Visit to a maker of indoor display lighting, Australia

They need a corded mains transformer for cabinets and shop displays. It takes 240 V, 50 Hz and gives 12 V AC for three 50 W lamps. It will be screwed to a board behind the display, and the shopfitter connects the lamp wires on site. They expect to take 20,000 a year.

What they told me:

- With all three lamps lit, the output must be within 5% of 12 V. With only one lit, it must stay below 13.5 V, the lamp's limit. Both are on 240 V mains.
- The lamps may burn all day in a dry room at up to 40 °C.
- The space is 175 mm long, 95 mm wide and 100 mm deep from the board. That includes any stiff part where the cord leaves an end, but not the loose cord.
- The boards come drilled for four 4 mm screws, on a rectangle of 62 × 119 mm, the 119 along the length.
- Mass must be 3 kg at most, because one person holds it up while driving the screws.
- The socket is up to 1 m away and takes a 10 A plug to AS/NZS 3112. There is no earth, so the unit must be double insulated, and a safety isolating transformer to AS/NZS 61558.
- Lamp wires are 1.5 to 4 mm², stripped, without ferrules. The fitter tightens to 1.2 N m and may lean on the screwdriver with 100 N. A connected wire must stand a 50 N tug.
- A 60 N pull on the mains cord must not move it more than 2 mm.
- An overloaded or shorted lamp circuit must leave the unit safe. They accept that it may then need repair or replacement.

They are buying on price. We should aim for a works cost under A$30, cord and plug included.

**Design reasoning**

**1. What the lamps and the board ask for**

Three 50 W lamps draw 150 / 12 = 12.5 A. The loads at the terminals are 1.2 N m, a 100 N push and a 50 N pull; the cord takes 60 N. The unit runs all day, so losses matter as much as strength. With no earth, a plastic case is the natural second layer of insulation. A folded steel case would need a complete insulating liner.

**2. A core that fits the price and the mass**

A toroid would be lighter, but each one must be wound through its own hole. At this price I choose a scrapless EI84 core, whose coil is wound on an open spindle. The windows of two facing Es yield the two Is, so little steel is wasted.

The tongue is 28 mm wide and the stack 52 mm, or about 100 sheets of 0.5 mm M400-50A. Taking 96% of 28 × 52 mm as steel gives 1,400 mm². With 560 primary turns, the flux density is 240 / (4.44 × 50 × 560 × 0.0014) = 1.38 T.

A 65 mm stack would bring that to 1.1 T and run cooler. It adds 13 mm × 4,704 mm² at 96% steel, about 0.45 kg, and takes the unit from 2.75 to 3.2 kg. That breaks the mass limit.

**3. Which way the core lies**

The sheets lie flat to the board, with the core's 84 mm along the case and its 70 mm across. The coil's axis runs across the case. Two other positions lose:

- **Core turned a quarter, 84 mm across.** The mains leads would face the cord and the output leads the terminals, which is tidy. But the case is 16 mm wider than its core, for draft, walls and rim, so it would be 100 mm wide against 95.
- **Core standing with its 84 mm upright.** With the same 17.6 mm below it for wiring and 2.9 mm above, the height is 104.5 mm against 100.

Lying flat, the coil stands 79 mm high and pokes out above the core. A hump in the cover makes room for it, and the rest of the box stays lower.

**4. Keeping 240 V away from the lamps**

Winding the secondary over the primary gives less leakage. But 8 mm of surface path round the insulation between them needs a 4 mm margin at each end, or 8 mm of the 37.3 mm winding length. Side by side, a 3.6 mm divider does the job. A 3 mm deep groove in it lengthens the surface path to over 10 mm, and the path through air over its edge is about 5.5 mm.

Two identical shrouds close the coil's sides where it passes the core's outer legs. Their ribs enter the groove. Bobbin and shrouds are PA6-GF30 V0, for stiffness in thin hot walls.

The separation continues in the wiring space. A wall on the base runs from one side of the case, under the divider, to the other. Cord, fuse and primary pins lie on one side of it, output leads and terminals on the other.

**5. Copper and volts**

- **Primary:** 560 turns of 0.5 mm wire, 0.75 / 0.196 = 3.8 A/mm².
- **Secondary:** 30 turns of 2 mm wire, 12.5 / 3.14 = 4.0 A/mm². Its own tails run to the terminals, which saves two joints.

Open output is 240 × 30 / 560 = 12.9 V. Hot winding resistance, seen from the output, is about 0.078 Ω, so full load drops 12.5 × 0.078 = 0.98 V. That leaves 11.9 V; leakage should bring it to about 11.8 V. Three more secondary turns would raise the open voltage to 14.1 V and endanger a lamp left burning alone.

**6. Getting 18.5 W out of a closed box**

Copper loses 12.5² × 0.078 = 12 W, and the core about 6 W. Still air round the core would hold that heat in, so polyurethane joins core and coil to the cover. It also holds the heavy core without brackets. Ribs keep the core 0.7 mm off the roof so that resin flows over it. The resin level stands 1.4 mm past the core's other face, and a dam keeps it out of the terminal hood.

The case is PBT-GF30 V0, which stands about 130 °C for long. ABS is cheaper, but softens near the temperature I expect in an overload. The case may reach 117 °C before the thermal fuse opens, and more under its guard, so polycarbonate, which stands about 120 °C, would leave 3 °C at best.

Bare, the case would run at an estimated 82 °C in a 25 °C room and could burn a hand. A slotted touch guard of the same plastic stands 3.5 to 5 mm off the box and 8.5 mm above the hump. Its slots are 5 mm wide, which lets air through but no finger.

**7. Two fuses for two faults**

A slow overload heats the windings, so a 130 °C thermal fuse is taped to the primary. A dead short should draw about 6 A from the mains; a T1.25 A cartridge opens on that long before the coil is hot.

The cartridge's holder lies across the case, under the ledge at the cord's end.

**8. Terminals that a fitter cannot ruin**

Each pole is an 8 × 12 × 16 mm brass tunnel with a 5 mm bore and an M4 screw. The screw's flat tip is 3 mm wide, so it seats in the curve of the bore 0.5 mm above the floor. About 1 mm² stays open there: a 1.5 mm² wire is clamped, and no wire is cut through.

At 1.2 N m the screw presses with about 1.2 / (0.2 × 0.004) = 1,500 N. The brass beside the bore, 2 × 1.5 × 8.5 mm, carries 59 MPa. The screw's 8 mm head cannot pass the 6.5 mm driver hole, so it cannot be lost.

A PA6 V0 block holds both tunnels and funnels the wire into them. Ribs in the hood take the torque, and ribs on the base take the driver's push.

**9. A case that closes and mounts from opposite sides**

The cover stands inside the base's rim, with 2.2 mm walls. Four 2.9 × 9.5 mm screws enter from underneath, their heads sunk, so the board hides them. The wall screws pass through tubes in the cover's end ledges, which carry their clamping force straight to the base.

The touch guard's four feet lie on those ledges, so the wall screws clamp it too. Until then glue has to hold it: if the fitter lifts the unit by its guard, 27 N pulls on about 450 mm², or 0.06 MPa, and 0.24 MPa if one foot takes it all. The glue isn't chosen yet; it needs a known strength on PBT above that. The guard leaves ledges and terminal hood open, and a driver with a 100 mm blade reaches all their screws past it.

The cord's relief has a neck between two collars. A notch in the cover takes the whole neck, and one in the rim holds its lower half.

**10. How the pieces are made at 20,000 a year**

- **Cover and base:** injection moulded, straight pull. The wire windows and cord notch run out to the cover's edge, so neither tool needs slides.
- **Touch guard:** injection moulded, straight pull. Its slots run up over the roof's edge, so this tool needs no slides either.
- **Bobbin:** injection moulded, with two jaws for the chambers and a slide at each end.
- **Shrouds:** injection moulded, straight pull, one tool for both.
- **Terminal block:** injection moulded, with one slide for the pockets and one for the funnels.
- **Core:** stamped and interlocked into packets.
- **Tunnels:** sawn from drawn bar, drilled and tapped.
- **Windings and tape:** wound on the bobbin.
- **Labels:** die cut from polyester film.
- **Bought:** approved cord set with plug and relief moulded on, both fuses, fuse holder, solder pins, screws.

**11. Order of assembly**

1. Press three pins into the bobbin and wind both coils.
2. Lay the thermal fuse on the primary, tape the coils, solder the primary's leads and fit the shrouds.
3. Push in the E packet, press the I packet against it and weld down both outer legs. Varnish, and dry below 100 °C to spare the thermal fuse.
4. Solder the tunnels to the output leads, slide the block over them and run in the screws.
5. Lower transformer and terminals into the upturned cover, and pour the resin.
6. Glue in the fuse holder, seat the cord's relief, solder and glue down the leads, and clip in the fuse.
7. Screw on the base, test at 4 kV, glue the touch guard to the ledges and stick the labels on its roof.

**12. Check against the brief**

| Target | Verdict |
|---|---|
| 12 V within 5%, three lamps | Met by calculation, about 11.8 V; to be tested hot |
| Below 13.5 V, one lamp | Met; 12.9 V even with none |
| 175 × 95 × 100 mm | Met; 157 × 94 × 98 mm with the cord's relief and the touch guard |
| 3 kg | Met; 2.75 kg, touch guard included |
| Holes 62 × 119 mm for 4 mm screws | Met; 4.5 mm holes |
| Socket 1 m away, AS/NZS 3112 | Met; 1.14 m of cord, approved plug |
| Double insulated, AS/NZS 61558 | To be tested, with 4 kV between windings |
| Wires of 1.5 to 4 mm² | Met; 4 mm² is about 3 mm across in a 5 mm bore, and 1.5 mm² overfills the 1 mm² left under the screw |
| 1.2 N m, 100 N push, 50 N tug | To be tested |
| Cord moves 2 mm at most at 60 N | To be tested; about 0.1 mm of free play, plus stretch of the soft PVC |
| All day at 40 °C | Missed by estimate at the cord's neutral core: it is rated for 90 °C and glued to the resin, while even the bare case comes to 82 + 15 = 97 °C. It must stop short of the resin and go on in PTFE wire. The live core, glued under the cover's ledge, and the rest are to be tested; thermal fuse estimated at 106 °C without the touch guard, which hampers cooling. Many 130 °C types hold for long only to 100 or 110 °C, so the one fitted must be rated to hold above the tested value |
| Safe when overloaded or shorted | To be tested |
| 20,000 a year | Met by the choice of processes |
| Under A$30 | Not costed; the scrapless core, slide-free case tools and shared shroud tool serve it, but the touch guard adds a moulding. Parts and labour have to be priced before release |

The trade-offs, of which the first two still hang on tests:

- The case runs hot, at an estimated 82 °C in a 25 °C room and more in a warm one. The touch guard keeps hands off box and hump, but hampers their cooling. Before release its temperature, the thermal fuse's and that of the ledges and hood, which it leaves bare, have to be tested at 40 °C.
- When a lasting overload opens the thermal fuse, the case may reach 117 °C, and more under the touch guard. PBT stands about 130 °C for long; how much of that margin the guard takes has to be tested before release, and so has the resin's bond to PBT.
- An opened thermal fuse scraps the unit, since it lies under the tape of a potted-in coil.
- Changing the mains fuse means taking the unit off the board and opening it.

design.py (build123d, millimetres) builds the pieces and their assembly, and ends with product, the parts list, where each made piece names the folder of its shop programs. Its other words: bodies: what moves as one, the first standing still; joins: how the copies of a body hold; joints: a tree, each at 0 in the pose drawn; after: joints that move first; flexible: thin and springy; stops: copies that meet at the end of a range; cables: drawn only; order: each copy with the way it comes from, and how far; show: about six seconds of the product at work; along: threaded on before the wire is fixed; in_place: wound, tied or threaded where it sits; yearly: how many are made in a year; spec: the ratings, loads, sizes and flows of such a product; harnesses: wires and cables with their ends, holds and runs, cut to length.

FILE: design.py
"""Corded safety isolating transformer: 240 V 50 Hz to 12 V AC, 150 VA, class II."""
from functools import cache
from math import radians, tan

from build123d import *


# Ratings
MAINS_VOLTS, MAINS_AMPS, OUTPUT_VOLTS, OUTPUT_AMPS = 240, 0.75, 12, 12.5

# Base
BASE_W, BASE_L, RIM_H, BASE_R, BASE_DRAFT = 86, 148, 7.3, 2, 3
FLOOR, RIM_T = 2.2, 2.2
PLAY, WIDE_PLAY = 0.1, 0.3  # clearance a side, on small and on large moulded sizes
RIB, DRAFT, FINE_DRAFT = 1.4, 1, 0.6
LIP_L, LIP_H = 130, 2  # inner side of the groove that the cover stands in
BARRIER_W, BARRIER_Y, BARRIER_Z, BARRIER_LEAD = 75, 32, 15.3, 8  # wall between the 240 V and the 12 V wiring
MOUNT_D, MOUNT_PITCH = 4.5, (62, 119)  # ISO 273 clearance holes for four 4 mm wall screws
BOSS_D = 7.5  # tubes that carry their clamping force down to the base
CASE_SCREW, CASE_HEAD, CASE_POINT, CASE_RECESS = (2.9, 9.5), (5.5, 2.4, 1.3, 3.6), (0.6, 2.3), (3, 0.7, 3)
CASE_PITCH, PILOT_D, PILOT_BOSS_D, PILOT_Z = (MOUNT_PITCH[0], 101), 2.4, 6.5, 12.8  # four such screws hold the base on
SINK_D, SINK_Z, SINK_HOLE_D, PAD_D, PAD_Z = 6, 2.7, 3.3, 9, 4.7  # their heads lie sunk in its underside

# Cover; heights are above the wall that it is screwed to
WALL, EDGE_R = 2.2, 0.7
COVER_W, COVER_L = BASE_W - 2 * (RIM_T + WIDE_PLAY), BASE_L - 2 * (RIM_T + WIDE_PLAY)
LEDGE_Z, SIDE_DRAFT = 14.5, 2.4
ROOF_Z = LEDGE_Z - WALL
BOX_L, BOX_Z, BOX_DRAFT = 96, 72.5, 1.5
HUMP_W, HUMP_L, HUMP_Z, HUMP_DRAFT = 50, 64, 87.5, 3
HOOD_W, HOOD_Z = 45.5, 33
STEP_W, STEP_Y, STEP_Z = 51, -52, 26.5  # buttresses between hood and box
WINDOW_W, WINDOW_Z, DRIVER_D = 8.3, 17.8, 6.5
DAM_Y = -47  # the box's wall goes on across the hood, and keeps the resin out of it
GUIDE_T, GUIDE_X, CORE_GUIDE = 1.5, 28, (3.2, 25, 2.4, 12)  # reach, height and ramp of the ribs that centre the core
SIDE_GUIDE, BACK_GUIDE, SIDE_GUIDE_Y = (9.5, 22, 2, 4), (4.4, 17.5, 2, 3), (-65, -54)  # and of those round the terminal block
SEAT_L, SEAT_H = 12, 0.7  # ribs that the core sits on, so that resin flows over it
RESIN_Z = 16.2  # level of the potting, which covers the core in the upturned cover
# Touch guard, with the labels on its roof; its feet lie on the cover's ledges, under the heads of the wall screws
GUARD, GUARD_UNDER, GUARD_Z, GUARD_T, GUARD_DRAFT = (94, 108), 4, 98, 2, 2
GUARD_SLOT, GUARD_PITCH, GUARD_END_Z = (5, 34), 10, 40  # the slots in its ends stop above the hood
GUARD_FOOT, GUARD_FOOT_PITCH = (10, 13), (MOUNT_PITCH[0], 117)
LABEL, LABEL_R, FILM = (37.5, 29.5), 3, 0.1
STICKER, STICKER_R, STICKER_Y = (15, 7), 0.5, -21

# Core: scrapless EI84 of IEC 60740, one packet of Es and one of Is
CORE, STACK = 84, 52
TONGUE, LEG, WINDOW_L = CORE / 3, CORE / 6, CORE / 2
CORE_W = WINDOW_L + 2 * LEG
CORE_Z = BOX_Z - WALL - SEAT_H - STACK / 2

# Coil, with its axis along x: 1.38 T, 12.9 V open, 11.8 V at 12.5 A when hot
PRIMARY_TURNS, PRIMARY_WIRE, PRIMARY_W, PRIMARY_BUILD = 560, 0.5, 18.8, 10.4  # 18 layers of 32, 0.566 over the enamel; 56 % copper
SECONDARY_TURNS, SECONDARY_WIRE, SECONDARY_W, SECONDARY_BUILD = 30, 2, 14.9, 11  # 5 layers of 6, 2.07 over the enamel; 57 % copper
BORE, BORE_R = (TONGUE + 0.3, STACK + 0.4), 0.5
TUBE, TUBE_R, TAPE = (30.6, 55.2), 1.5, 0.15
FLANGE, FLANGE_R, FLANGE_T = (53.8, 79), 4, 1.1  # 11.6 is free between tube and shroud
DIVIDER_T, GROOVE_W, GROOVE_DEPTH, BOBBIN_DRAFT = 3.6, 1, 3, 0.5
BOBBIN_L = PRIMARY_W + DIVIDER_T + SECONDARY_W + 2 * FLANGE_T
PRIMARY_X, SECONDARY_X, DIVIDER_X = -(SECONDARY_W + DIVIDER_T) / 2, (PRIMARY_W + DIVIDER_T) / 2, (PRIMARY_W - SECONDARY_W) / 2
SLOT_W, SLOT_Y, FUSE_SLOT_W, FUSE_SLOT_H = 4.4, 9, 7, 2.5  # the lead slots go down to the tube
SHELF_L, SHELF_T = 4.5, 1.1  # keeps the start leads off the core
TAG_D, TAG_L, TAG_GRIP, TAG_Z, TAG_PITCH, TAG_POST = 1.2, 9, 3.6, -32.5, 2 * SLOT_Y, 3.6  # three solder pins take all the mains joints but those on the fuse holder's lugs
SHROUD_T, SHROUD_H, SHROUD_LIP = 0.9, 72, 4
SHROUD_W = BOBBIN_L + 2 * (SHROUD_T + PLAY)
FUSE, FUSE_R, FUSE_X, FUSE_PITCH = (7, 6.5, 2.6), 0.5, -14, 3.6
FUSE_Z = -TUBE[1] / 2 - PRIMARY_BUILD - FUSE[2] / 2

# Mains fuse to IEC 60127, 5 x 20, and its holder: it clears the 6 A of a shorted output
CARTRIDGE_L, CARTRIDGE_D, FERRULE_D, FERRULE_L = 20, 4.6, 5.2, 5
HOLDER, HOLDER_HOLE, HOLDER_X, HOLDER_Y = (24, 9, 2), 3.2, 8.5, 50
CLIP_T, CLIP_W, CLIP_D, CLIP_NECK, CLIP_GAP, CLIP_H, CLIP_STOP = 0.3, 4.5, 5, 2.8, 4.6, 3.8, 10.6  # the caps spread the jaws by 0.2
LUG_W, LUG_END, LUG_EYE = 2.8, 16, 1.5

# Pillar terminals to IEC 60999, for 1.5 to 4 mm2; the bores lie behind the middle of the windows
POLE_PITCH, SCREW_Y, WIRE_Z = 13, -63, 12.5
TUNNEL_W, TUNNEL_H, TUNNEL_L, TUNNEL_FRONT, TUNNEL_UNDER = 8, 12, 16, 4, 5
WIRE_BORE, WIRE_DEPTH, MOUTH_D, CUP_D, CUP_DEPTH, CUP_UNDER = 5, 8.5, 6, 2.2, 5.5, 2.5  # bore, countersink and solder cup
SCREW_D, SCREW_L, SCREW_PITCH, SCREW_TIP, DRILL_POINT = 4, 12, 0.7, 0.5, 118  # ISO 7045 M4 x 12, for 1.2 N m
HEAD, RECESS = (8, 3.1, 1.4, 4.9), (4.4, 1, 4)
TAP_DRILL_D, TAP_DRILL_UNDER = SCREW_D - SCREW_PITCH, 1.1  # drill and tap run out in the bore, whose whole floor backs the wire
BLOCK_WALL, BLOCK_FRONT, BLOCK_SLIT, WELL_D, WELL_WALL = 1.5, 5.9, 1.7, 8.6, 1
FUNNEL, FUNNEL_R, THROAT, THROAT_R = (8.4, 10.4), 0.5, 5.6, 2.4  # leads the wire from the window into the countersink
BLOCK_Z = WIRE_Z - TUNNEL_UNDER - BLOCK_WALL
BLOCK_W, BLOCK_BACK = POLE_PITCH + TUNNEL_W + 2 * BLOCK_WALL, TUNNEL_L - TUNNEL_FRONT

# Cord set, bought with its plug and strain relief moulded on
CORD_D = 5
NECK_W, NECK_H, COLLAR_W, COLLAR_H, COLLAR_T = 8, 7.4, 13, 9.4, 2.5
NECK_L, RELIEF_L, RELIEF_D, RELIEF_END_D = RIM_T + WIDE_PLAY + WALL + 2 * PLAY, 11, 8.8, 7

# Plug to AS/NZS 3112, 10 A 250 V; the face lies on z = 0 and the pins point to +z
PIN_W, PIN_T, PIN_L, PIN_CIRCLE, PIN_ANGLE, EARTH_Y = 6.35, 1.6, 17, 7.92, 30, 10.3
SLEEVE_L, PIN_TIP = 8.7, 0.8
PIN_NECK_W, PIN_NECK_T, PIN_TAIL, SLEEVE_TAIL = 5, 1.1, 7, 2
PLUG_D, PLUG_BACK_D, PLUG_BAND, PLUG_L = 39, 32.5, 3, 16
GRIP_RIBS, GRIP_GROOVE, PLUG_R = 5, 0.4, 0.8
TAIL_D, TAIL_END_D, TAIL_START, TAIL_L, TAIL_RIBS, TAIL_GROOVE = 15.5, 13, 24, 14, 4, 0.9
RING_D, RING_T, RING_LEAN, PLUG_END = 17.5, 2.8, 0.4, 43.5
SKIN, FRAME, FRAME_R = 1.5, (8.3, 3.7), 0.4
CARRIER_D, CARRIER_T = 30, 3
PLUG_AT, PLUG_PITCH, PLUG_YAW, PLUG_ROLL = (79.2, -42.7, 21.8), 18.5, 2, 14

UP, DOWN = (Align.CENTER, Align.CENTER, Align.MIN), (Align.CENTER, Align.CENTER, Align.MAX)
POLES = [(side * POLE_PITCH / 2, 0) for side in (-1, 1)]
PIN_PLACES = [Rot(0, 0, -side * PIN_ANGLE) * Pos(side * PIN_CIRCLE, 0) * Rot(0, 0, 90) for side in (-1, 1)]
EARTH_PLACE = Pos(0, EARTH_Y) * Rot(0, 0, 90)
AT_CORE = Pos(0, 0, CORE_Z)
AT_TAGS = [AT_CORE * Pos(-BOBBIN_L / 2 - SHELF_L + TAG_GRIP, k * TAG_PITCH, TAG_Z) * Rot(0, -90, 0) for k in (-1, 0, 1)]
AT_HOLDER = Pos(HOLDER_X, HOLDER_Y, ROOF_Z - HOLDER[2]) * Rot(180, 0, 0)
AT_FUSE = AT_HOLDER * Pos(0, 0, CLIP_H)
AT_RELIEF = Pos(0, BASE_L / 2 - NECK_L / 2 + PLAY / 2, RIM_H)
AT_PLUG = Pos(PLUG_AT) * Rot(0, 0, PLUG_YAW) * Rot(90 - PLUG_PITCH, 0, 0) * Rot(0, 0, PLUG_ROLL)


def slope(degrees):
    return tan(radians(degrees))


def frustum(width, length, z0, z1, draft, y=0, radius=0):
    """A drafted block, with the given sizes at z0."""
    with BuildPart() as block:
        with BuildSketch(Plane.XY.offset(z0)), Locations((0, y)):
            RectangleRounded(width, length, radius) if radius else Rectangle(width, length)
        extrude(amount=z1 - z0, taper=draft)
    return block.part


def guide(reach, height, ramp_depth, ramp_height):
    """A rib that hangs from z = 0 and faces -y; its lower end is a ramp."""
    with BuildPart() as rib:
        add(frustum(GUIDE_T, reach, 0, -height, FINE_DRAFT, reach / 2))
        with BuildSketch(Plane.YZ):
            Polygon((0, -height), (ramp_depth, -height), (0, ramp_height - height), align=None)
        extrude(amount=GUIDE_T, both=True, mode=Mode.SUBTRACT)
    return rib.part


@cache
def cover_form(inset=0):
    """The cover's outside; with an inset, the room in it."""
    front, step, back = -COVER_L / 2 + inset, STEP_Y + inset, DAM_Y if inset else 0
    with BuildPart() as form:
        add(frustum(BASE_W, COVER_L - 2 * inset, FLOOR, LEDGE_Z - inset, DRAFT))
        add(frustum(BASE_W, BOX_L - 2 * inset, FLOOR, BOX_Z - inset, BOX_DRAFT))
        with BuildSketch(Plane.XZ.offset(-BASE_L / 2)), Locations((0, FLOOR)):
            Trapezoid(COVER_W - 2 * inset, BOX_Z, 90 - SIDE_DRAFT, align=(Align.CENTER, Align.MIN))
        extrude(amount=BASE_L, mode=Mode.INTERSECT)
        add(frustum(HUMP_W - 2 * inset, HUMP_L - 2 * inset, BOX_Z - WALL, HUMP_Z - inset, HUMP_DRAFT))
        add(frustum(HOOD_W - 2 * inset, back - front, FLOOR, HOOD_Z - inset, DRAFT, (back + front) / 2))
        add(frustum(STEP_W - 2 * inset, back - step, FLOOR, STEP_Z - inset, DRAFT, (back + step) / 2))
        fillet(form.edges().filter_by(lambda e: e.center().Z > FLOOR + 1 and not e.is_interior), EDGE_R)
    return form.part


@cache
def make_cover():
    with BuildPart() as cover:
        add(cover_form())
        add(cover_form(WALL), mode=Mode.SUBTRACT)
        with Locations((0, 0, FLOOR)), GridLocations(*MOUNT_PITCH, 2, 2):
            Cone(BOSS_D / 2, BOSS_D / 2 + (ROOF_Z - FLOOR) * slope(DRAFT), ROOF_Z - FLOOR, align=UP)
            Cone(MOUNT_D / 2 + LEDGE_Z * slope(FINE_DRAFT), MOUNT_D / 2, LEDGE_Z - FLOOR, align=UP, mode=Mode.SUBTRACT)
        with Locations((0, 0, PAD_Z)), GridLocations(*CASE_PITCH, 2, 2):
            Cone(PILOT_BOSS_D / 2, PILOT_BOSS_D / 2 + (ROOF_Z - PAD_Z) * slope(DRAFT), ROOF_Z - PAD_Z, align=UP)
            Cylinder(PILOT_D / 2, PILOT_Z - PAD_Z, align=UP, mode=Mode.SUBTRACT)
        with PolarLocations(0, 2), Locations((0, CORE / 2 + WIDE_PLAY, BOX_Z - WALL)), GridLocations(2 * GUIDE_X, 0, 2, 1):
            add(guide(*CORE_GUIDE))
        with Locations((0, 0, BOX_Z - WALL)), GridLocations(2 * GUIDE_X, CORE + GUIDE_T - SEAT_L, 2, 2):
            Box(RIB, SEAT_L, 2 * SEAT_H)
        # the side guides take the driver's torque off the terminal block, and the back ones the push of the wires
        with Locations(*[Pos(side * BLOCK_W / 2, y, HOOD_Z - WALL) * Rot(0, 0, -90 * side) for side in (-1, 1) for y in SIDE_GUIDE_Y]):
            add(guide(*SIDE_GUIDE))
        with Locations((0, SCREW_Y + BLOCK_BACK, HOOD_Z - WALL)), Locations(*POLES):
            add(guide(*BACK_GUIDE))
        with Locations(AT_HOLDER):  # peg in the fuse holder's fixing hole
            Cylinder(HOLDER_HOLE / 2 - PLAY, HOLDER[2], align=DOWN)
        with Locations((0, SCREW_Y, HOOD_Z)), Locations(*POLES):
            Cylinder(DRIVER_D / 2, 3 * WALL, mode=Mode.SUBTRACT)
        with Locations(*POLES):
            add(frustum(WINDOW_W, 4 * WALL, FLOOR, WINDOW_Z, DRAFT, -COVER_L / 2), mode=Mode.SUBTRACT)
        add(frustum(NECK_W + 4 * PLAY, 4 * WALL, FLOOR, RIM_H + NECK_H / 2, DRAFT, COVER_L / 2), mode=Mode.SUBTRACT)
    return cover.part


def base_form():
    with BuildPart() as form:
        add(frustum(BASE_W, BASE_L, RIM_H, 0, BASE_DRAFT, radius=BASE_R))
        with GridLocations(*CASE_PITCH, 2, 2):
            Cone(SINK_D / 2 + SINK_Z * slope(DRAFT), SINK_D / 2, SINK_Z, align=UP, mode=Mode.SUBTRACT)
    return form.part


def barrier():
    """Runs from the left wall, under the bobbin's divider, to the right wall: the cord and the primary lie behind it, the terminals in front."""
    with BuildPart() as wall:
        with Locations((DIVIDER_X, 0)):
            add(frustum(RIB, 2 * BARRIER_Y, FLOOR, BARRIER_Z, FINE_DRAFT))
        add(frustum(BASE_W, FLANGE[0] + 2 * SHROUD_T, CORE_Z - FLANGE[1] / 2 - WIDE_PLAY, BARRIER_Z, -BARRIER_LEAD), mode=Mode.SUBTRACT)
        for side in (-1, 1):
            start, end = DIVIDER_X - side * RIB, side * BARRIER_W / 2
            with Locations(((start + end) / 2, 0)):
                add(frustum(abs(end - start), RIB, FLOOR, BARRIER_Z, FINE_DRAFT, side * BARRIER_Y))
    return wall.part


@cache
def make_base():
    with BuildPart() as base:
        add(base_form())
        with BuildPart(mode=Mode.SUBTRACT):
            add(frustum(BASE_W - 2 * RIM_T, BASE_L - 2 * RIM_T, FLOOR, RIM_H, -DRAFT, radius=EDGE_R))
            with Locations((0, 0, FLOOR)), GridLocations(*CASE_PITCH, 2, 2):
                Cone(PAD_D / 2, PAD_D / 2 - (PAD_Z - FLOOR) * slope(DRAFT), PAD_Z - FLOOR, align=UP, mode=Mode.SUBTRACT)
        add(frustum(NECK_W, 3 * RIM_T, RIM_H - NECK_H / 2, RIM_H, -DRAFT, BASE_L / 2), mode=Mode.SUBTRACT)
        with GridLocations(COVER_W - 2 * (WALL + WIDE_PLAY) - RIB, 0, 2, 1):
            add(frustum(RIB, LIP_L, FLOOR, FLOOR + LIP_H, DRAFT))
        add(barrier())
        with Locations(*POLES):  # flat-topped ribs under the terminal block take the driver's push
            add(frustum(RIB, BLOCK_FRONT + BLOCK_BACK, FLOOR, BLOCK_Z, DRAFT, SCREW_Y + (BLOCK_BACK - BLOCK_FRONT) / 2 + WIDE_PLAY))
        with GridLocations(*MOUNT_PITCH, 2, 2):
            Cylinder(MOUNT_D / 2, FLOOR, align=UP, mode=Mode.SUBTRACT)
        with GridLocations(*CASE_PITCH, 2, 2):
            Cylinder(SINK_HOLE_D / 2, PAD_Z, align=UP, mode=Mode.SUBTRACT)
    return base.part


def make_e_packet():
    with BuildPart() as packet:
        with BuildSketch():
            with Locations((-LEG / 2, 0)):
                Rectangle(WINDOW_L + LEG, CORE)
            with GridLocations(0, TONGUE + LEG, 1, 2):
                Rectangle(WINDOW_L, LEG, mode=Mode.SUBTRACT)
        extrude(amount=STACK / 2, both=True)
    return packet.part


def make_i_packet():
    with BuildPart() as packet:
        Box(LEG, CORE, STACK)
    return packet.part


def peaked(width, height, radius):
    """A rounded rectangle whose top and bottom fall away from y = 0, where the mould's jaws part."""
    w, h, fall = width / 2, height / 2, width / 2 * slope(FINE_DRAFT)
    with BuildSketch() as outline:
        Polygon((w, fall - h), (w, h - fall), (0, h), (-w, h - fall), (-w, fall - h), (0, -h), align=None)
        fillet(outline.vertices().filter_by(lambda v: abs(v.X) > 1), radius)
    return outline.sketch


def gap(x, width):
    """The room between two of the bobbin's walls, which widens toward each jaw."""
    w, far, wide = width / 2, CORE / 2, width / 2 + CORE / 2 * slope(BOBBIN_DRAFT)
    with BuildPart() as room:
        with BuildSketch(), Locations((x, 0)):
            Polygon((w, 0), (wide, far), (-wide, far), (-w, 0), (-wide, -far), (wide, -far), align=None)
        extrude(amount=CORE / 2, both=True)
    return room.part


@cache
def bobbin_gaps():
    """Both winding chambers, and the groove in the divider that takes the shrouds' ribs."""
    with BuildPart() as chambers:
        add([gap(PRIMARY_X, PRIMARY_W), gap(SECONDARY_X, SECONDARY_W)])
        with BuildSketch(Plane.YZ):
            add(peaked(*TUBE, TUBE_R))
        extrude(amount=CORE, both=True, mode=Mode.SUBTRACT)
    with BuildPart() as groove:
        add(gap(DIVIDER_X, GROOVE_W))
        with BuildSketch(Plane.YZ):
            add(peaked(FLANGE[0] - 2 * GROOVE_DEPTH, FLANGE[1] - 2 * GROOVE_DEPTH, FLANGE_R))
        extrude(amount=CORE, both=True, mode=Mode.SUBTRACT)
    return chambers.part + groove.part


@cache
def make_bobbin():
    under, slot = -TUBE[1] / 2, (FLANGE[1] - TUBE[1]) / 2
    with BuildPart() as bobbin:
        with BuildSketch(Plane.YZ):
            add(peaked(*FLANGE, FLANGE_R))
        extrude(amount=BOBBIN_L / 2, both=True)
        add(bobbin_gaps(), mode=Mode.SUBTRACT)
        with BuildSketch(Plane.YZ):
            RectangleRounded(*BORE, BORE_R)
        extrude(amount=BOBBIN_L / 2, both=True, taper=-BOBBIN_DRAFT, mode=Mode.SUBTRACT)
        with Locations((0, 0, under)), GridLocations(BOBBIN_L, 2 * SLOT_Y, 2, 2):
            Box(4 * FLANGE_T, SLOT_W, slot, align=DOWN, mode=Mode.SUBTRACT)
        with Locations((-BOBBIN_L / 2, 0, under - slot)):
            Box(4 * FLANGE_T, FUSE_SLOT_W, FUSE_SLOT_H, align=UP, mode=Mode.SUBTRACT)
        for side in (-1, 1):
            with BuildSketch(Plane.YZ.offset(side * BOBBIN_L / 2)):
                with Locations((0, under + SHELF_T / 2)):
                    Rectangle(2 * TAG_PITCH + TAG_POST, SHELF_T)
                if side < 0:
                    with Locations((0, (under + TAG_Z - TAG_POST / 2) / 2)), GridLocations(TAG_PITCH, 0, 3, 1):
                        Rectangle(TAG_POST, under - TAG_Z + TAG_POST / 2)
            extrude(amount=side * SHELF_L, taper=FINE_DRAFT)
        with Locations(*[AT_CORE.inverse() * place for place in AT_TAGS]):
            Cylinder((TAG_D - PLAY) / 2, TAG_GRIP, align=UP, mode=Mode.SUBTRACT)
    return bobbin.part


def make_solder_pin():
    with BuildPart() as pin:
        Cylinder(TAG_D / 2, TAG_L, align=UP)
    return pin.part


def coil_outline(grow):
    with BuildSketch() as outline:
        RectangleRounded(TUBE[0] + 2 * grow, TUBE[1] + 2 * grow, TUBE_R + grow)
    return outline.sketch


def make_winding(width, build):
    with BuildPart() as winding:
        with BuildSketch(Plane.YZ):
            add(coil_outline(build))
            add(coil_outline(0), mode=Mode.SUBTRACT)
        extrude(amount=width / 2, both=True)
    return winding.part


def make_tape(width, build, over=0):
    """Three turns of polyester tape; on the primary they also pass over the thermal fuse."""
    with BuildSketch() as under:
        add(coil_outline(build))
        if over:
            foot, top, bottom = TUBE[0] / 2 - TUBE_R, FUSE[1] / 2, -TUBE[1] / 2 - build
            Polygon((-foot, bottom), (-top, bottom - over), (top, bottom - over), (foot, bottom), align=None)
    with BuildPart() as tape:
        with BuildSketch(Plane.YZ):
            add(under.sketch)
            offset(amount=TAPE)
            add(under.sketch, mode=Mode.SUBTRACT)
        extrude(amount=width / 2, both=True)
    return tape.part


def make_shroud():
    """A channel in the core's window: its lips lap the flanges and its rib enters the divider."""
    with BuildPart() as shroud:
        with BuildSketch(Plane.XZ):
            Rectangle(SHROUD_W, SHROUD_H)
        extrude(amount=-SHROUD_T)
        with BuildSketch(Plane.XZ), GridLocations(SHROUD_W - SHROUD_T, 0, 2, 1):
            Rectangle(SHROUD_T, SHROUD_H)
        extrude(amount=SHROUD_LIP, taper=FINE_DRAFT)
        with BuildSketch(Plane.XZ), Locations((DIVIDER_X, 0)):
            Rectangle(GROOVE_W, SHROUD_H)
        extrude(amount=GROOVE_DEPTH - 2 * PLAY, taper=FINE_DRAFT)
    return shroud.part


def make_thermal_fuse():
    with BuildPart() as fuse:
        Box(*FUSE)
        fillet(fuse.edges().filter_by(Axis.X), FUSE_R)
    return fuse.part


def make_mains_fuse():
    with BuildPart() as fuse:
        Cylinder(CARTRIDGE_D / 2, CARTRIDGE_L, rotation=(0, 90, 0))
        with GridLocations(CARTRIDGE_L - FERRULE_L, 0, 2, 1):
            Cylinder(FERRULE_D / 2, FERRULE_L, rotation=(0, 90, 0))
    return fuse.part


def make_fuse_holder():
    with BuildPart() as plate:
        Box(*HOLDER, align=DOWN)
        Cylinder(HOLDER_HOLE / 2, HOLDER[2], align=DOWN, mode=Mode.SUBTRACT)
    return plate.part


def make_fuse_clip():
    """Two sprung jaws round the cap, an end stop and a solder lug; the origin is the middle of the holder's face."""
    start, along = CARTRIDGE_L / 2 - CLIP_W, (Align.MIN, Align.CENTER, Align.MIN)
    with BuildPart() as clip:
        with BuildSketch(Plane.YZ.offset(start)):
            Rectangle(CLIP_NECK + 2 * CLIP_T, CLIP_H, align=(Align.CENTER, Align.MIN))
            with Locations((0, CLIP_H)):
                Circle(CLIP_D / 2 + CLIP_T)
                Circle(CLIP_D / 2, mode=Mode.SUBTRACT)
            for width, foot in ((CLIP_NECK, CLIP_T), (CLIP_GAP, CLIP_H)):
                with Locations((0, foot)):
                    Rectangle(width, CLIP_H, align=(Align.CENTER, Align.MIN), mode=Mode.SUBTRACT)
        extrude(amount=CLIP_W)
        with Locations((start, 0)):
            Box(LUG_END - start, LUG_W, CLIP_T, align=along)
        with Locations((CLIP_STOP, 0)):
            Box(CLIP_T, LUG_W, CLIP_H, align=along)
        with Locations((LUG_END - LUG_EYE, 0)):
            Cylinder(LUG_EYE / 2, CLIP_T, align=UP, mode=Mode.SUBTRACT)
    return clip.part


@cache
def make_potting():
    """Resin between the cover and the transformer, about the core's centre."""
    with BuildPart() as resin:
        add(AT_CORE.inverse() * cover_form(WALL))
        split(bisect_by=Plane.XY.offset(RESIN_Z - CORE_Z))
        split(bisect_by=Plane.XZ.offset(-DAM_Y), keep=Keep.BOTTOM)
        add(AT_CORE.inverse() * make_cover(), mode=Mode.SUBTRACT)
        # resin also runs into the core's windows and the shrouds, which are left empty here
        Box(CORE_W, CORE, STACK, mode=Mode.SUBTRACT)
        with GridLocations(0, FLANGE[0] + SHROUD_T - SHROUD_LIP, 1, 2):
            Box(SHROUD_W, SHROUD_T + SHROUD_LIP, SHROUD_H, mode=Mode.SUBTRACT)
        for side, build in ((-1, PRIMARY_BUILD), (1, SECONDARY_BUILD)):
            with BuildSketch(Plane.YZ.offset(DIVIDER_X)):
                add(coil_outline(build + TAPE))
            extrude(amount=side * BOBBIN_L / 2 - DIVIDER_X, mode=Mode.SUBTRACT)
        add(make_bobbin(), mode=Mode.SUBTRACT)
    return resin.part


def block_pockets(length=BLOCK_BACK):
    """The tunnels' pockets, open to the back."""
    with BuildPart() as pockets:
        with BuildSketch(Plane.XZ.offset(TUNNEL_FRONT)), Locations((0, BLOCK_WALL + TUNNEL_H / 2 + PLAY)), Locations(*POLES):
            Rectangle(TUNNEL_W + 2 * PLAY, TUNNEL_H + 2 * PLAY)
        extrude(amount=-TUNNEL_FRONT - length, taper=-FINE_DRAFT)
    return pockets.part


def block_funnels():
    with BuildPart() as funnels:
        for x, _ in POLES:
            with BuildSketch(Plane.XZ.offset(BLOCK_FRONT)), Locations((x, WIRE_Z - BLOCK_Z)):
                RectangleRounded(*FUNNEL, FUNNEL_R)
            with BuildSketch(Plane.XZ.offset(TUNNEL_FRONT)), Locations((x, WIRE_Z - BLOCK_Z)):
                RectangleRounded(THROAT, THROAT, THROAT_R)
            loft(ruled=True)
    return funnels.part


def make_terminal_block():
    top, length, y = TUNNEL_H + 2 * BLOCK_WALL, BLOCK_FRONT + BLOCK_BACK, (BLOCK_BACK - BLOCK_FRONT) / 2
    well = HOOD_Z - WALL - WIDE_PLAY - BLOCK_Z - top
    with BuildPart() as block:
        add(frustum(BLOCK_W, length, 0, top, FINE_DRAFT, y))
        add(frustum(BLOCK_SLIT, 2 * length, BLOCK_WALL, top, -FINE_DRAFT), mode=Mode.SUBTRACT)
        with Locations((0, 0, top)), Locations(*POLES):
            lean = well * slope(FINE_DRAFT)
            Cone(WELL_D / 2 + WELL_WALL, WELL_D / 2 + WELL_WALL - lean, well, align=UP)
            with Locations((0, 0, -BLOCK_WALL)):
                Cone(WELL_D / 2, WELL_D / 2 + lean + BLOCK_WALL * slope(FINE_DRAFT), well + BLOCK_WALL, align=UP, mode=Mode.SUBTRACT)
        add([block_pockets(), block_funnels()], mode=Mode.SUBTRACT)
    return block.part


def make_terminal():
    """The origin is where the screw's axis meets the wire's."""
    with BuildPart() as tunnel:
        with Locations((0, -TUNNEL_FRONT, -TUNNEL_UNDER)):
            Box(TUNNEL_W, TUNNEL_L, TUNNEL_H, align=(Align.CENTER, Align.MIN, Align.MIN))
        front, back = Plane((0, -TUNNEL_FRONT, 0), z_dir=(0, 1, 0)), Plane((0, BLOCK_BACK, -CUP_UNDER), z_dir=(0, -1, 0))
        for face, d, depth in ((front, WIRE_BORE, WIRE_DEPTH), (back, CUP_D, CUP_DEPTH)):
            with Locations(face):
                Cylinder(d / 2, depth, align=UP, mode=Mode.SUBTRACT)
                with Locations((0, 0, depth)):
                    Cone(d / 2, 0, d / 2 * slope(90 - DRILL_POINT / 2), align=UP, mode=Mode.SUBTRACT)
        with Locations(front):
            Cone(MOUTH_D / 2, 0, MOUTH_D / 2, align=UP, mode=Mode.SUBTRACT)
        Cylinder(SCREW_D / 2, TUNNEL_H, align=UP, mode=Mode.SUBTRACT)
    return tunnel.part


def pan_screw(d, length, tip_d, tip_l, head_d, head_h, rim_h, top_d, recess):
    with BuildPart() as screw:
        with BuildSketch(Plane.XZ):
            Polygon((0, -length), (tip_d / 2, -length), (d / 2, tip_l - length), (d / 2, 0),
                    (head_d / 2, 0), (head_d / 2, rim_h), (top_d / 2, head_h), (0, head_h), align=None)
        revolve(axis=Axis.Z)
        with Locations((0, 0, head_h)), PolarLocations(0, 2, angular_range=180):
            Box(*recess, mode=Mode.SUBTRACT)
    return screw.part


def make_terminal_screw():
    return pan_screw(SCREW_D, SCREW_L, SCREW_D - 2 * SCREW_TIP, SCREW_TIP, *HEAD, RECESS)


def make_case_screw():
    return pan_screw(*CASE_SCREW, *CASE_POINT, *CASE_HEAD, CASE_RECESS)


def make_strain_relief():
    """Moulded on the cord: a square neck between two collars, and a tapered tail."""
    collar_y = (NECK_L + COLLAR_T) / 2
    with BuildPart() as relief:
        add(frustum(NECK_W, NECK_L + COLLAR_T, 0, NECK_H / 2, DRAFT))
        for y in (-collar_y, collar_y):
            add(frustum(COLLAR_W, COLLAR_T, 0, COLLAR_H / 2, DRAFT, y, EDGE_R))
        mirror(about=Plane.XY)
        with Locations(Plane((0, collar_y, 0), z_dir=(0, 1, 0))):
            Cone(RELIEF_D / 2, RELIEF_END_D / 2, RELIEF_L - collar_y, align=UP)
            Cylinder(CORD_D / 2, 3 * RELIEF_L, mode=Mode.SUBTRACT)
    return relief.part


@cache
def make_plug_pin():
    w = PIN_W / 2
    with BuildPart() as pin:
        with BuildSketch(Plane.XZ):
            Polygon((0, -PIN_TAIL), (w, -PIN_TAIL), (w, PIN_L - 2 * PIN_TIP), (w - PIN_TIP / 2, PIN_L), (0, PIN_L), align=None)
            mirror(about=Plane.YZ)
        extrude(amount=PIN_T / 2, both=True)
        chamfer(pin.edges().filter_by(Axis.X).group_by(Axis.Z)[-1], PIN_T / 4)
        add(make_pin_sleeve(), mode=Mode.SUBTRACT)
    return pin.part


def make_pin_sleeve():
    with BuildPart() as sleeve:
        with BuildSketch(Plane.XY.offset(-SLEEVE_TAIL)):
            Rectangle(PIN_W, PIN_T)
            Rectangle(PIN_NECK_W, PIN_NECK_T, mode=Mode.SUBTRACT)
        extrude(amount=SLEEVE_TAIL + SLEEVE_L)
    return sleeve.part


@cache
def make_pin_carrier():
    with BuildPart() as carrier:
        with BuildSketch(Plane.XY.offset(-SKIN)):
            Circle(CARRIER_D / 2)
        extrude(amount=-CARRIER_T)
        with BuildSketch(), Locations(*PIN_PLACES, EARTH_PLACE):
            RectangleRounded(*FRAME, FRAME_R)
        extrude(amount=-SKIN)
        with Locations(*PIN_PLACES, EARTH_PLACE):
            Box(PIN_W, PIN_T, PIN_TAIL, align=DOWN, mode=Mode.SUBTRACT)
    return carrier.part


def ribbed(d0, d1, z0, length, count, depth):
    """Points of a tapering run of ribs, each behind a groove."""
    points = []
    for k in range(count):
        r, z, pitch = (d0 + (d1 - d0) * (k + 1) / count) / 2, z0 - length * k / count, length / count
        points += [(r - depth, z - 0.1 * pitch), (r - depth, z - 0.35 * pitch), (r, z - 0.45 * pitch), (r, z - pitch)]
    return points


@cache
def make_plug_body():
    """Solid round the carrier and the cord's crimps; it also fills the blank earth slot."""
    root, ring = TAIL_END_D / 2 - TAIL_GROOVE, PLUG_END - RING_T - 2 * RING_LEAN
    outline = [(PLUG_D / 2, 0), (PLUG_D / 2, -PLUG_BAND), *ribbed(PLUG_D, PLUG_BACK_D, -PLUG_BAND, PLUG_L - PLUG_BAND, GRIP_RIBS, GRIP_GROOVE),
               (TAIL_D / 2, -TAIL_START), *ribbed(TAIL_D, TAIL_END_D, -TAIL_START, TAIL_L, TAIL_RIBS, TAIL_GROOVE),
               (root, -TAIL_START - TAIL_L - RING_LEAN), (root, -ring),
               (RING_D / 2, -ring - RING_LEAN), (RING_D / 2, RING_LEAN - PLUG_END), (CORD_D / 2, -PLUG_END), (0, -PLUG_END)]
    with BuildPart() as body:
        with BuildSketch(Plane.XZ) as section:
            Polygon((0, 0), *reversed(outline), align=None)
            fillet(section.vertices().filter_by(lambda v: v.X == RING_D / 2 or v.X == PLUG_D / 2 and v.Y == 0), PLUG_R)
        revolve(axis=Axis.Z)
        add(make_pin_carrier(), mode=Mode.SUBTRACT)
        with Locations(*PIN_PLACES):
            Box(PIN_W, PIN_T, PIN_TAIL, align=DOWN, mode=Mode.SUBTRACT)
    return body.part


def make_touch_guard():
    """Keeps hands off the hot box and hump; the slots run up over the roof's edge, so that the mould needs no slides."""
    with BuildPart() as guard:
        add(frustum(*GUARD, GUARD_UNDER, GUARD_Z, GUARD_DRAFT))
        fillet(guard.edges().filter_by(lambda e: e.center().Z > GUARD_UNDER + 1), BASE_R)
        add(frustum(*(v - 2 * GUARD_T for v in GUARD), GUARD_UNDER, GUARD_Z - GUARD_T, GUARD_DRAFT), mode=Mode.SUBTRACT)
        with Locations((0, 0, LEDGE_Z)):  # the ends stand on the ledges, and the sides reach down past the base's rim
            Box(BASE_W + GUARD_T, 2 * GUARD[1], LEDGE_Z, align=DOWN, mode=Mode.SUBTRACT)
        add(frustum(STEP_W + 2 * GUARD_T, 4 * GUARD_T, FLOOR, HOOD_Z + GUARD_T, DRAFT, -GUARD[1] / 2), mode=Mode.SUBTRACT)
        with Locations((0, 0, LEDGE_Z)), GridLocations(GUARD[0], GUARD_PITCH, 2, 9):
            Box(GUARD_SLOT[1], GUARD_SLOT[0], GUARD_Z, align=UP, mode=Mode.SUBTRACT)
        with Locations((0, 0, GUARD_END_Z)), GridLocations(GUARD_PITCH, GUARD[1], 5, 2):
            Box(*GUARD_SLOT, GUARD_Z, align=UP, mode=Mode.SUBTRACT)
        with Locations((0, 0, LEDGE_Z)), GridLocations(*GUARD_FOOT_PITCH, 2, 2):
            Box(*GUARD_FOOT, GUARD_T, align=UP)
        with Locations((0, 0, LEDGE_Z)), GridLocations(*MOUNT_PITCH, 2, 2):
            Cylinder(MOUNT_D / 2, GUARD_T, align=UP, mode=Mode.SUBTRACT)
    return guard.part


def make_label(size=LABEL, radius=LABEL_R):
    with BuildPart() as label:
        with BuildSketch():
            RectangleRounded(*size, radius)
        extrude(amount=FILM)
    return label.part


def make_sticker():
    return make_label(STICKER, STICKER_R)


if __name__ == "__main__":
    poles = [Pos(x, SCREW_Y, WIRE_Z) for x, _ in POLES]
    assembly = Compound(children=[
        Location() * make_base(),  # Base-1
        Location() * make_cover(),  # Cover-1
        *[place * Pos(0, 0, SINK_Z) * Rot(180, 0, 0) * make_case_screw() for place in GridLocations(*CASE_PITCH, 2, 2)],  # Case screw
        AT_CORE * make_e_packet(),  # E packet-1
        AT_CORE * Pos((WINDOW_L + LEG) / 2, 0) * make_i_packet(),  # I packet-1
        AT_CORE * make_bobbin(),  # Bobbin-1
        *[place * make_solder_pin() for place in AT_TAGS],  # Solder pin
        AT_CORE * Pos(PRIMARY_X, 0) * make_winding(PRIMARY_W, PRIMARY_BUILD),  # Primary winding-1
        AT_CORE * Pos(SECONDARY_X, 0) * make_winding(SECONDARY_W, SECONDARY_BUILD),  # Secondary winding-1
        AT_CORE * Pos(FUSE_X, 0, FUSE_Z) * make_thermal_fuse(),  # Thermal fuse-1
        AT_CORE * Pos(PRIMARY_X, 0) * make_tape(PRIMARY_W, PRIMARY_BUILD, FUSE[2]),  # Primary tape-1
        AT_CORE * Pos(SECONDARY_X, 0) * make_tape(SECONDARY_W, SECONDARY_BUILD),  # Secondary tape-1
        *[AT_CORE * Rot(turn, 0, 0) * Pos(0, FLANGE[0] / 2) * make_shroud() for turn in (0, 180)],  # Shroud
        AT_CORE * make_potting(),  # Potting-1
        Pos(0, SCREW_Y, BLOCK_Z) * make_terminal_block(),  # Terminal block-1
        *[pole * make_terminal() for pole in poles],  # Terminal
        *[pole * Pos(0, 0, WIRE_BORE / 2 + SCREW_L) * make_terminal_screw() for pole in poles],  # Terminal screw
        AT_HOLDER * make_fuse_holder(),  # Fuse holder-1
        *[AT_HOLDER * Rot(0, 0, turn) * make_fuse_clip() for turn in (0, 180)],  # Fuse clip
        AT_FUSE * make_mains_fuse(),  # Mains fuse-1
        AT_RELIEF * make_strain_relief(),  # Strain relief-1
        AT_PLUG * make_plug_body(),  # Plug body-1
        AT_PLUG * make_pin_carrier(),  # Pin carrier-1
        *[AT_PLUG * place * make_plug_pin() for place in PIN_PLACES],  # Plug pin
        *[AT_PLUG * place * make_pin_sleeve() for place in PIN_PLACES],  # Pin sleeve
        Location() * make_touch_guard(),  # Touch guard-1
        Pos(0, 0, GUARD_Z) * make_label(),  # Rating label-1
        Pos(0, STICKER_Y, GUARD_Z) * make_sticker(),  # Compliance sticker-1
    ])


# Wiring, joints and order of assembly
def in_plug(x, y, z):
    return list((AT_PLUG * Pos(x, y, z)).position)


def coil_end(copy, side, y, height):
    """The winding's own wire leaves by a slot, at a height above the tube, and goes on in a sleeve."""
    return {"on": copy, "by": "lead", "at": [side * (BOBBIN_L / 2 - FLANGE_T), y, CORE_Z - TUBE[1] / 2 - height], "out": [side, 0, 0]}


def fuse_end(y):
    return {"on": "Thermal fuse-1", "by": "lead", "at": [FUSE_X - FUSE[0] / 2, y, CORE_Z + FUSE_Z], "out": [-1, 0, 0]}


def tag_end(k, along, out):
    """A wire is wrapped round the pin, then soldered."""
    return {"on": f"Solder pin-{k + 1}", "by": "solder", "at": list((AT_TAGS[k] * Pos(0, 0, along)).position + Vector(out) * TAG_D / 2), "out": out}


def lug_end(k, out):
    """A wire is hooked through the lug, then soldered."""
    return {"on": f"Fuse clip-{k + 1}", "by": "solder", "at": list((AT_HOLDER * Rot(0, 0, 180 * k) * Pos(LUG_END - CLIP_T, 0, CLIP_T)).position), "out": out}


def cup_end(k):
    """Soldered before the nylon block goes over the brass."""
    return {"on": f"Terminal-{k + 1}", "by": "solder", "after": f"Terminal-{k + 1}", "at": [POLES[k][0], SCREW_Y + BLOCK_BACK, WIRE_Z - CUP_UNDER], "out": [0, 1, 0]}


def coil_lead(name, net, wire, source, tag, *way):
    return {"name": name, "after": "Primary tape-1", "ends": {"source": source, "tag": tag},
            "runs": [["source", *way, "tag"]], "wires": [[net, "source.1", "tag.1", wire, MAINS_AMPS]]}


PLUG_BACK = list(Vector(in_plug(0, 0, -1)) - Vector(PLUG_AT))
ON_FLOOR, TAG_ROOT, TAG_TIP = CORD_D / 2, TAG_GRIP + 2, TAG_L - 1
HANK_AT, HANK_R, HANK_TO = Pos(-71.5, 90.5), 30.5, 1650
CORD_L = 1143
HANK = [list((HANK_AT * Rot(0, 0, -turn) * Pos(0, -HANK_R, ON_FLOOR + (HANK_TO - turn) / 360 * (CORD_D + PLAY))).position)
        for turn in range(0, HANK_TO + 1, 30)]
CORD_WAY = [[76.5, 14, 3.5], [73.5, 32, ON_FLOOR], [67, 48, ON_FLOOR], [57, 64, ON_FLOOR], [46, 75, ON_FLOOR], [28, 78.5, 3], [13, 78.5, 9.5], [-2, 78, 16],
            [-26, 73, 22], [-50, 63, 26], *HANK, [-38, 108, ON_FLOOR], [-20, 103, 4], [-6, 97, 6]]
OPEN, SHUT = 1.55, 4.5  # a screw's head meets the hood with three turns still in the brass, and its tip seats in the curve of the bore's floor
TURNS = [360 * travel / SCREW_PITCH for travel in (-SHUT, OPEN)]
CORD_SET = "mains cord set with moulded AS/NZS 3112 two-pin plug, 10 A 250 V, and strain relief"
FUSE_HOLDER = "fuse holder 5x20, 250 V 6.3 A, open, with solder lugs"
TAGS, CASE_SCREWS = [f"Solder pin-{k}" for k in (1, 2, 3)], [f"Case screw-{k}" for k in (1, 2, 3, 4)]

product = {
    "name": "Corded 240 V to 12 V AC isolating transformer, 150 VA",
    "yearly": 20000,
    "pieces": {
        "Base": {"folder": "base", "material": "PBT-GF30 V0", "finish": "black plastic"},
        "Cover": {"folder": "cover", "material": "PBT-GF30 V0", "finish": "black plastic"},
        "Case screw": {"bought": "TAPPING 2.9x9.5"},
        "E packet": {"folder": "e_packet", "material": "electrical steel M400-50A", "finish": "steel"},
        "I packet": {"folder": "i_packet", "material": "electrical steel M400-50A", "finish": "steel"},
        "Bobbin": {"folder": "bobbin", "material": "PA6-GF30 V0", "finish": "white plastic"},
        "Solder pin": {"bought": "knurled solder pin 1.2 x 9, tinned", "material": "brass C260", "finish": "tin", "grams": 0.1},
        "Primary winding": {"folder": "primary", "material": "copper winding", "finish": "copper"},
        "Secondary winding": {"folder": "secondary", "material": "copper winding", "finish": "copper"},
        "Thermal fuse": {"bought": "thermal fuse 130 C 5 A 250 V, radial", "material": "bakelite", "finish": "white plastic", "grams": 0.4},
        # both wraps are adhesive polyester tape
        "Primary tape": {"folder": "primary_tape", "material": "insulation winding", "finish": "yellow plastic"},
        "Secondary tape": {"folder": "secondary_tape", "material": "insulation winding", "finish": "yellow plastic"},
        "Shroud": {"folder": "shroud", "material": "PA6-GF30 V0", "finish": "white plastic"},
        "Potting": {"folder": "potting", "material": "cast polyurethane", "finish": "black plastic"},
        "Terminal block": {"folder": "terminal_block", "material": "PA6 V0", "finish": "black plastic"},
        "Terminal": {"folder": "terminal", "material": "brass C360", "finish": "brass",
                     "threads": [{"male": False, "d": SCREW_D, "pitch": SCREW_PITCH, "from": [0, 0, TUNNEL_H - TUNNEL_UNDER], "to": [0, 0, 0]}]},
        "Terminal screw": {"bought": "ISO7045 M4x12"},
        "Fuse holder": {"bought": FUSE_HOLDER, "material": "bakelite", "finish": "black plastic", "grams": 0.6},
        "Fuse clip": {"bought": FUSE_HOLDER, "material": "phosphor bronze", "finish": "tin", "grams": 0.25, "flexible": True},
        # the caps on its ceramic tube are plated brass
        "Mains fuse": {"bought": "fuse 5x20 T1.25 A 250 V, ceramic, 1.5 kA", "material": "steatite", "finish": "white plastic", "grams": 1.2},
        # the PVC of strain relief and plug is the soft, plasticised kind
        "Strain relief": {"bought": CORD_SET, "material": "PVC", "finish": "black plastic", "grams": 1.5},
        "Plug body": {"bought": CORD_SET, "material": "PVC", "finish": "black plastic", "grams": 28},
        "Pin carrier": {"bought": CORD_SET, "material": "PBT-GF30 V0", "finish": "#b8bcc8 plastic", "grams": 3.3},
        "Plug pin": {"bought": CORD_SET, "material": "brass C260", "finish": "nickel", "grams": 1.6},
        "Pin sleeve": {"bought": CORD_SET, "material": "PA6 V0", "finish": "black plastic", "grams": 0.1},
        "Touch guard": {"folder": "touch_guard", "material": "PBT-GF30 V0", "finish": "black plastic"},
        "Rating label": {"folder": "label", "material": "polyester film", "finish": "#b4b4b4 plastic"},
        "Compliance sticker": {"folder": "sticker", "material": "polyester film", "finish": "#26282c plastic"},
    },
    "bodies": {"case": ["Base-1"], "left screw": ["Terminal screw-1"], "right screw": ["Terminal screw-2"]},
    "joins": [
        ["Touch guard-1", "Cover-1", "glue"],  # until the wall screws clamp its feet
        ["Rating label-1", "Touch guard-1", "glue"], ["Compliance sticker-1", "Touch guard-1", "glue"], ["Fuse holder-1", "Cover-1", "glue"],
        ["Fuse clip-1", "Mains fuse-1", "clamp"], ["Fuse clip-2", "Mains fuse-1", "clamp"], *[[tag, "Bobbin-1", "press"] for tag in TAGS],
        ["E packet-1", "I packet-1", "weld"],  # a TIG seam down each outer leg, while a jig presses the Is on the Es
        # "glue" from here on is the coil's varnish, the tape's adhesive and the resin's own bond
        ["Primary winding-1", "Bobbin-1", "glue"], ["Secondary winding-1", "Bobbin-1", "glue"],
        ["Primary tape-1", "Primary winding-1", "glue"], ["Secondary tape-1", "Secondary winding-1", "glue"], ["Thermal fuse-1", "Primary tape-1", "glue"],
        *[["Potting-1", other, "glue"] for other in ("Cover-1", "E packet-1", "I packet-1", "Bobbin-1", "Shroud-1", "Shroud-2")],
    ],
    "joints": [{"name": name, "type": "screw", "on": "case", "moves": f"{name} screw", "at": [x, SCREW_Y, WIRE_Z], "axis": [0, 0, 1],
                "pitch": SCREW_PITCH, "range": TURNS}
               for name, (x, _) in zip(("left", "right"), POLES)],
    "stops": [{"joint": name, "at": at, "between": [f"Terminal screw-{k}", other]}
              for k, name in ((1, "left"), (2, "right")) for at, other in zip(TURNS, (f"Terminal-{k}", "Cover-1"))],
    "order": [
        {"group": "transformer", "steps": [
            {"put": ["Bobbin-1"]},
            {"put": TAGS, "from": [-1, 0, 0], "travel": 10},
            {"put": ["Primary winding-1", "Secondary winding-1"], "in_place": "wound"},
            {"put": ["Thermal fuse-1"], "from": [0, 0, -1], "travel": 10},
            {"put": ["Primary tape-1", "Secondary tape-1"], "in_place": "wound"},
            {"put": ["Shroud-1"], "from": [0, 1, 0], "travel": 15},
            {"put": ["Shroud-2"], "from": [0, -1, 0], "travel": 15},
            {"put": ["E packet-1"], "from": [-1, 0, 0], "travel": CORE_W},
            {"put": ["I packet-1"], "from": [1, 0, 0], "travel": 2 * LEG}]},
        {"group": "terminals", "steps": [
            {"put": ["Terminal-1", "Terminal-2"]},
            {"put": ["Terminal block-1"], "from": [0, -1, 0], "travel": 20},
            {"put": ["Terminal screw-1", "Terminal screw-2"], "from": [0, 0, 1], "travel": 20}]},
        {"put": ["Cover-1"]},
        {"put": ["@transformer"], "from": [0, 0, -1], "travel": 90},
        {"put": ["@terminals"], "from": [0, 0, -1], "travel": 35},
        {"put": ["Potting-1"], "in_place": "poured"},
        {"put": ["Fuse holder-1", "Fuse clip-1", "Fuse clip-2"], "from": [0, 0, -1], "travel": 15},
        {"put": ["Strain relief-1", "Plug body-1", "Pin carrier-1", "Plug pin-1", "Pin sleeve-1", "Plug pin-2", "Pin sleeve-2"], "from": [0, 0, -1], "travel": 15},
        {"put": ["Mains fuse-1"], "from": [0, 0, -1], "travel": 15},
        {"put": ["Base-1"], "from": [0, 0, -1], "travel": 25},
        {"put": CASE_SCREWS, "from": [0, 0, -1], "travel": 15},
        {"put": ["Touch guard-1"], "from": [0, 0, 1], "travel": 100},
        {"put": ["Rating label-1", "Compliance sticker-1"], "from": [0, 0, 1], "travel": 10},
    ],
    "harnesses": [
        {"name": "Mains cord", "after": "Strain relief-1",
         "ends": {"plug": {"on": "Plug body-1", "by": "mould", "at": in_plug(0, 0, -PLUG_END), "out": PLUG_BACK},
                  "case": {"by": "strip", "at": [0, AT_RELIEF.position.Y - 6, RIM_H], "along": [0, -1, 0]},
                  "fuse_in": lug_end(0, [-0.1, 1, 0]), "fuse_out": lug_end(1, [-1, -0.5, -0.3]),
                  "live": tag_end(1, TAG_TIP, [-0.6, 0.8, 0]), "neutral": tag_end(2, TAG_TIP, [0, 1, 0])},
         "holds": {"relief": {"by": "Strain relief-1", "at": list(AT_RELIEF.position), "along": [0, -1, 0]},
                   "lug fixing": {"by": "glue", "on": "Cover-1", "at": [14.5, 58, ROOF_Z - 1.3], "along": [1, 0, 0]},
                   "fixing": {"by": "glue", "on": "Potting-1", "at": [-25, 37, RESIN_Z - 1.7], "along": [-0.6, -0.8, 0]}},
         "runs": [{"via": ["plug", CORD_L, *CORD_WAY, "relief"], "dressed": True}, ["relief", 6, "case"],
                  ["case", 20, "lug fixing"], ["lug fixing", 13.5, "fuse_in"], ["case", 44, [-7, 58, 7], [-16, 52, 8], "fixing"],
                  ["fuse_out", 25, "fixing"], ["fixing", 20, "neutral"], ["fixing", 40, [-33, 20, 12], [-33, 9, 11], "live"]],
         "cables": [{"kind": "2x0.75 H03V2V2-F 90 C cable", "d": CORD_D, "from": "plug", "to": "case",
                     "cores": [["L", "1", "1", "brown", MAINS_AMPS], ["N", "2", "2", "blue", MAINS_AMPS]]}],
         "wires": [["L", "case.1", "fuse_in.1", "0.75 mm2 brown", MAINS_AMPS], ["N", "case.2", "neutral.1", "0.75 mm2 blue", MAINS_AMPS],
                   ["L fused", "fuse_out.1", "live.1", "AWG22 PTFE red", MAINS_AMPS]]},
        coil_lead("Thermal fuse in", "L fused", "AWG22 PTFE white", fuse_end(FUSE_PITCH / 2), tag_end(1, TAG_ROOT, [0, 0, -1]), 12),
        coil_lead("Thermal fuse out", "L primary", "AWG22 PTFE white", fuse_end(-FUSE_PITCH / 2), tag_end(0, TAG_ROOT, [0, 0, -1]), 23),
        coil_lead("Primary start", "L primary", "0.2 mm2 PTFE red", coil_end("Primary winding-1", -1, -SLOT_Y, 1), tag_end(0, TAG_ROOT, [0, 1, 0]), 13),
        coil_lead("Primary finish", "N", "0.2 mm2 PTFE blue", coil_end("Primary winding-1", -1, SLOT_Y, PRIMARY_BUILD - 1), tag_end(2, TAG_ROOT, [0, -1, 0]), 14),
        {"name": "Output leads", "after": "Potting-1",
         "ends": {"start": coil_end("Secondary winding-1", 1, -SLOT_Y, 1.6), "finish": coil_end("Secondary winding-1", 1, SLOT_Y, SECONDARY_BUILD - 1.6),
                  "left": cup_end(0), "right": cup_end(1)},
         "holds": {"fixing": {"by": "glue", "on": "Potting-1", "at": [28, -25, RESIN_Z - 2.6], "along": [0, -1, 0]}},
         "runs": [["start", 22, "fixing"], ["finish", 45, [32, -2, 8], "fixing"],
                  ["fixing", 50, [18, -36, 12], [2, -37.5, 11], "left"], ["fixing", 38, [20, -38, 10], [11, -41, 10], "right"]],
         "wires": [["12VA", "start.1", "left.1", "3.14 mm2 PTFE yellow", OUTPUT_AMPS], ["12VB", "finish.1", "right.1", "3.14 mm2 PTFE yellow", OUTPUT_AMPS]]},
    ],
    "show": [{"move": {"left": TURNS[1], "right": TURNS[1]}, "seconds": 1.5}, {"move": {"left": TURNS[0]}, "seconds": 1.5},
             {"move": {"right": TURNS[0]}, "seconds": 1.5}, {"move": {"left": 0, "right": 0}, "seconds": 1.5}],
    "spec": {"volts": MAINS_VOLTS, "amps": MAINS_AMPS, "hz": 50, "watts": 150, "watts_lost": 18.5, "cooling": "AN", "ip": 20,
             "grams": 2750, "size": [None, None, 98],
             "loads": [{"on": "Strain relief-1", "newtons": 60, "way": [0, 1, 0]}, {"on": "Terminal-1", "newtons": 50, "way": [0, -1, 0]},
                       {"on": "Terminal screw-1", "newtons": 100, "way": [0, 0, -1]}, {"joint": "left", "newton_metres": 1.2}],
             "mates": [["E packet-1", "EI core 84"], ["Bobbin-1", "EI bobbin 84"], ["Mains fuse-1", "fuse 5x20"],
                       ["Fuse clip-1", "holder 5x20", list(AT_FUSE.position), [1, 0, 0]], ["Plug pin-1", "AS/NZS 3112 plug"]]},
}
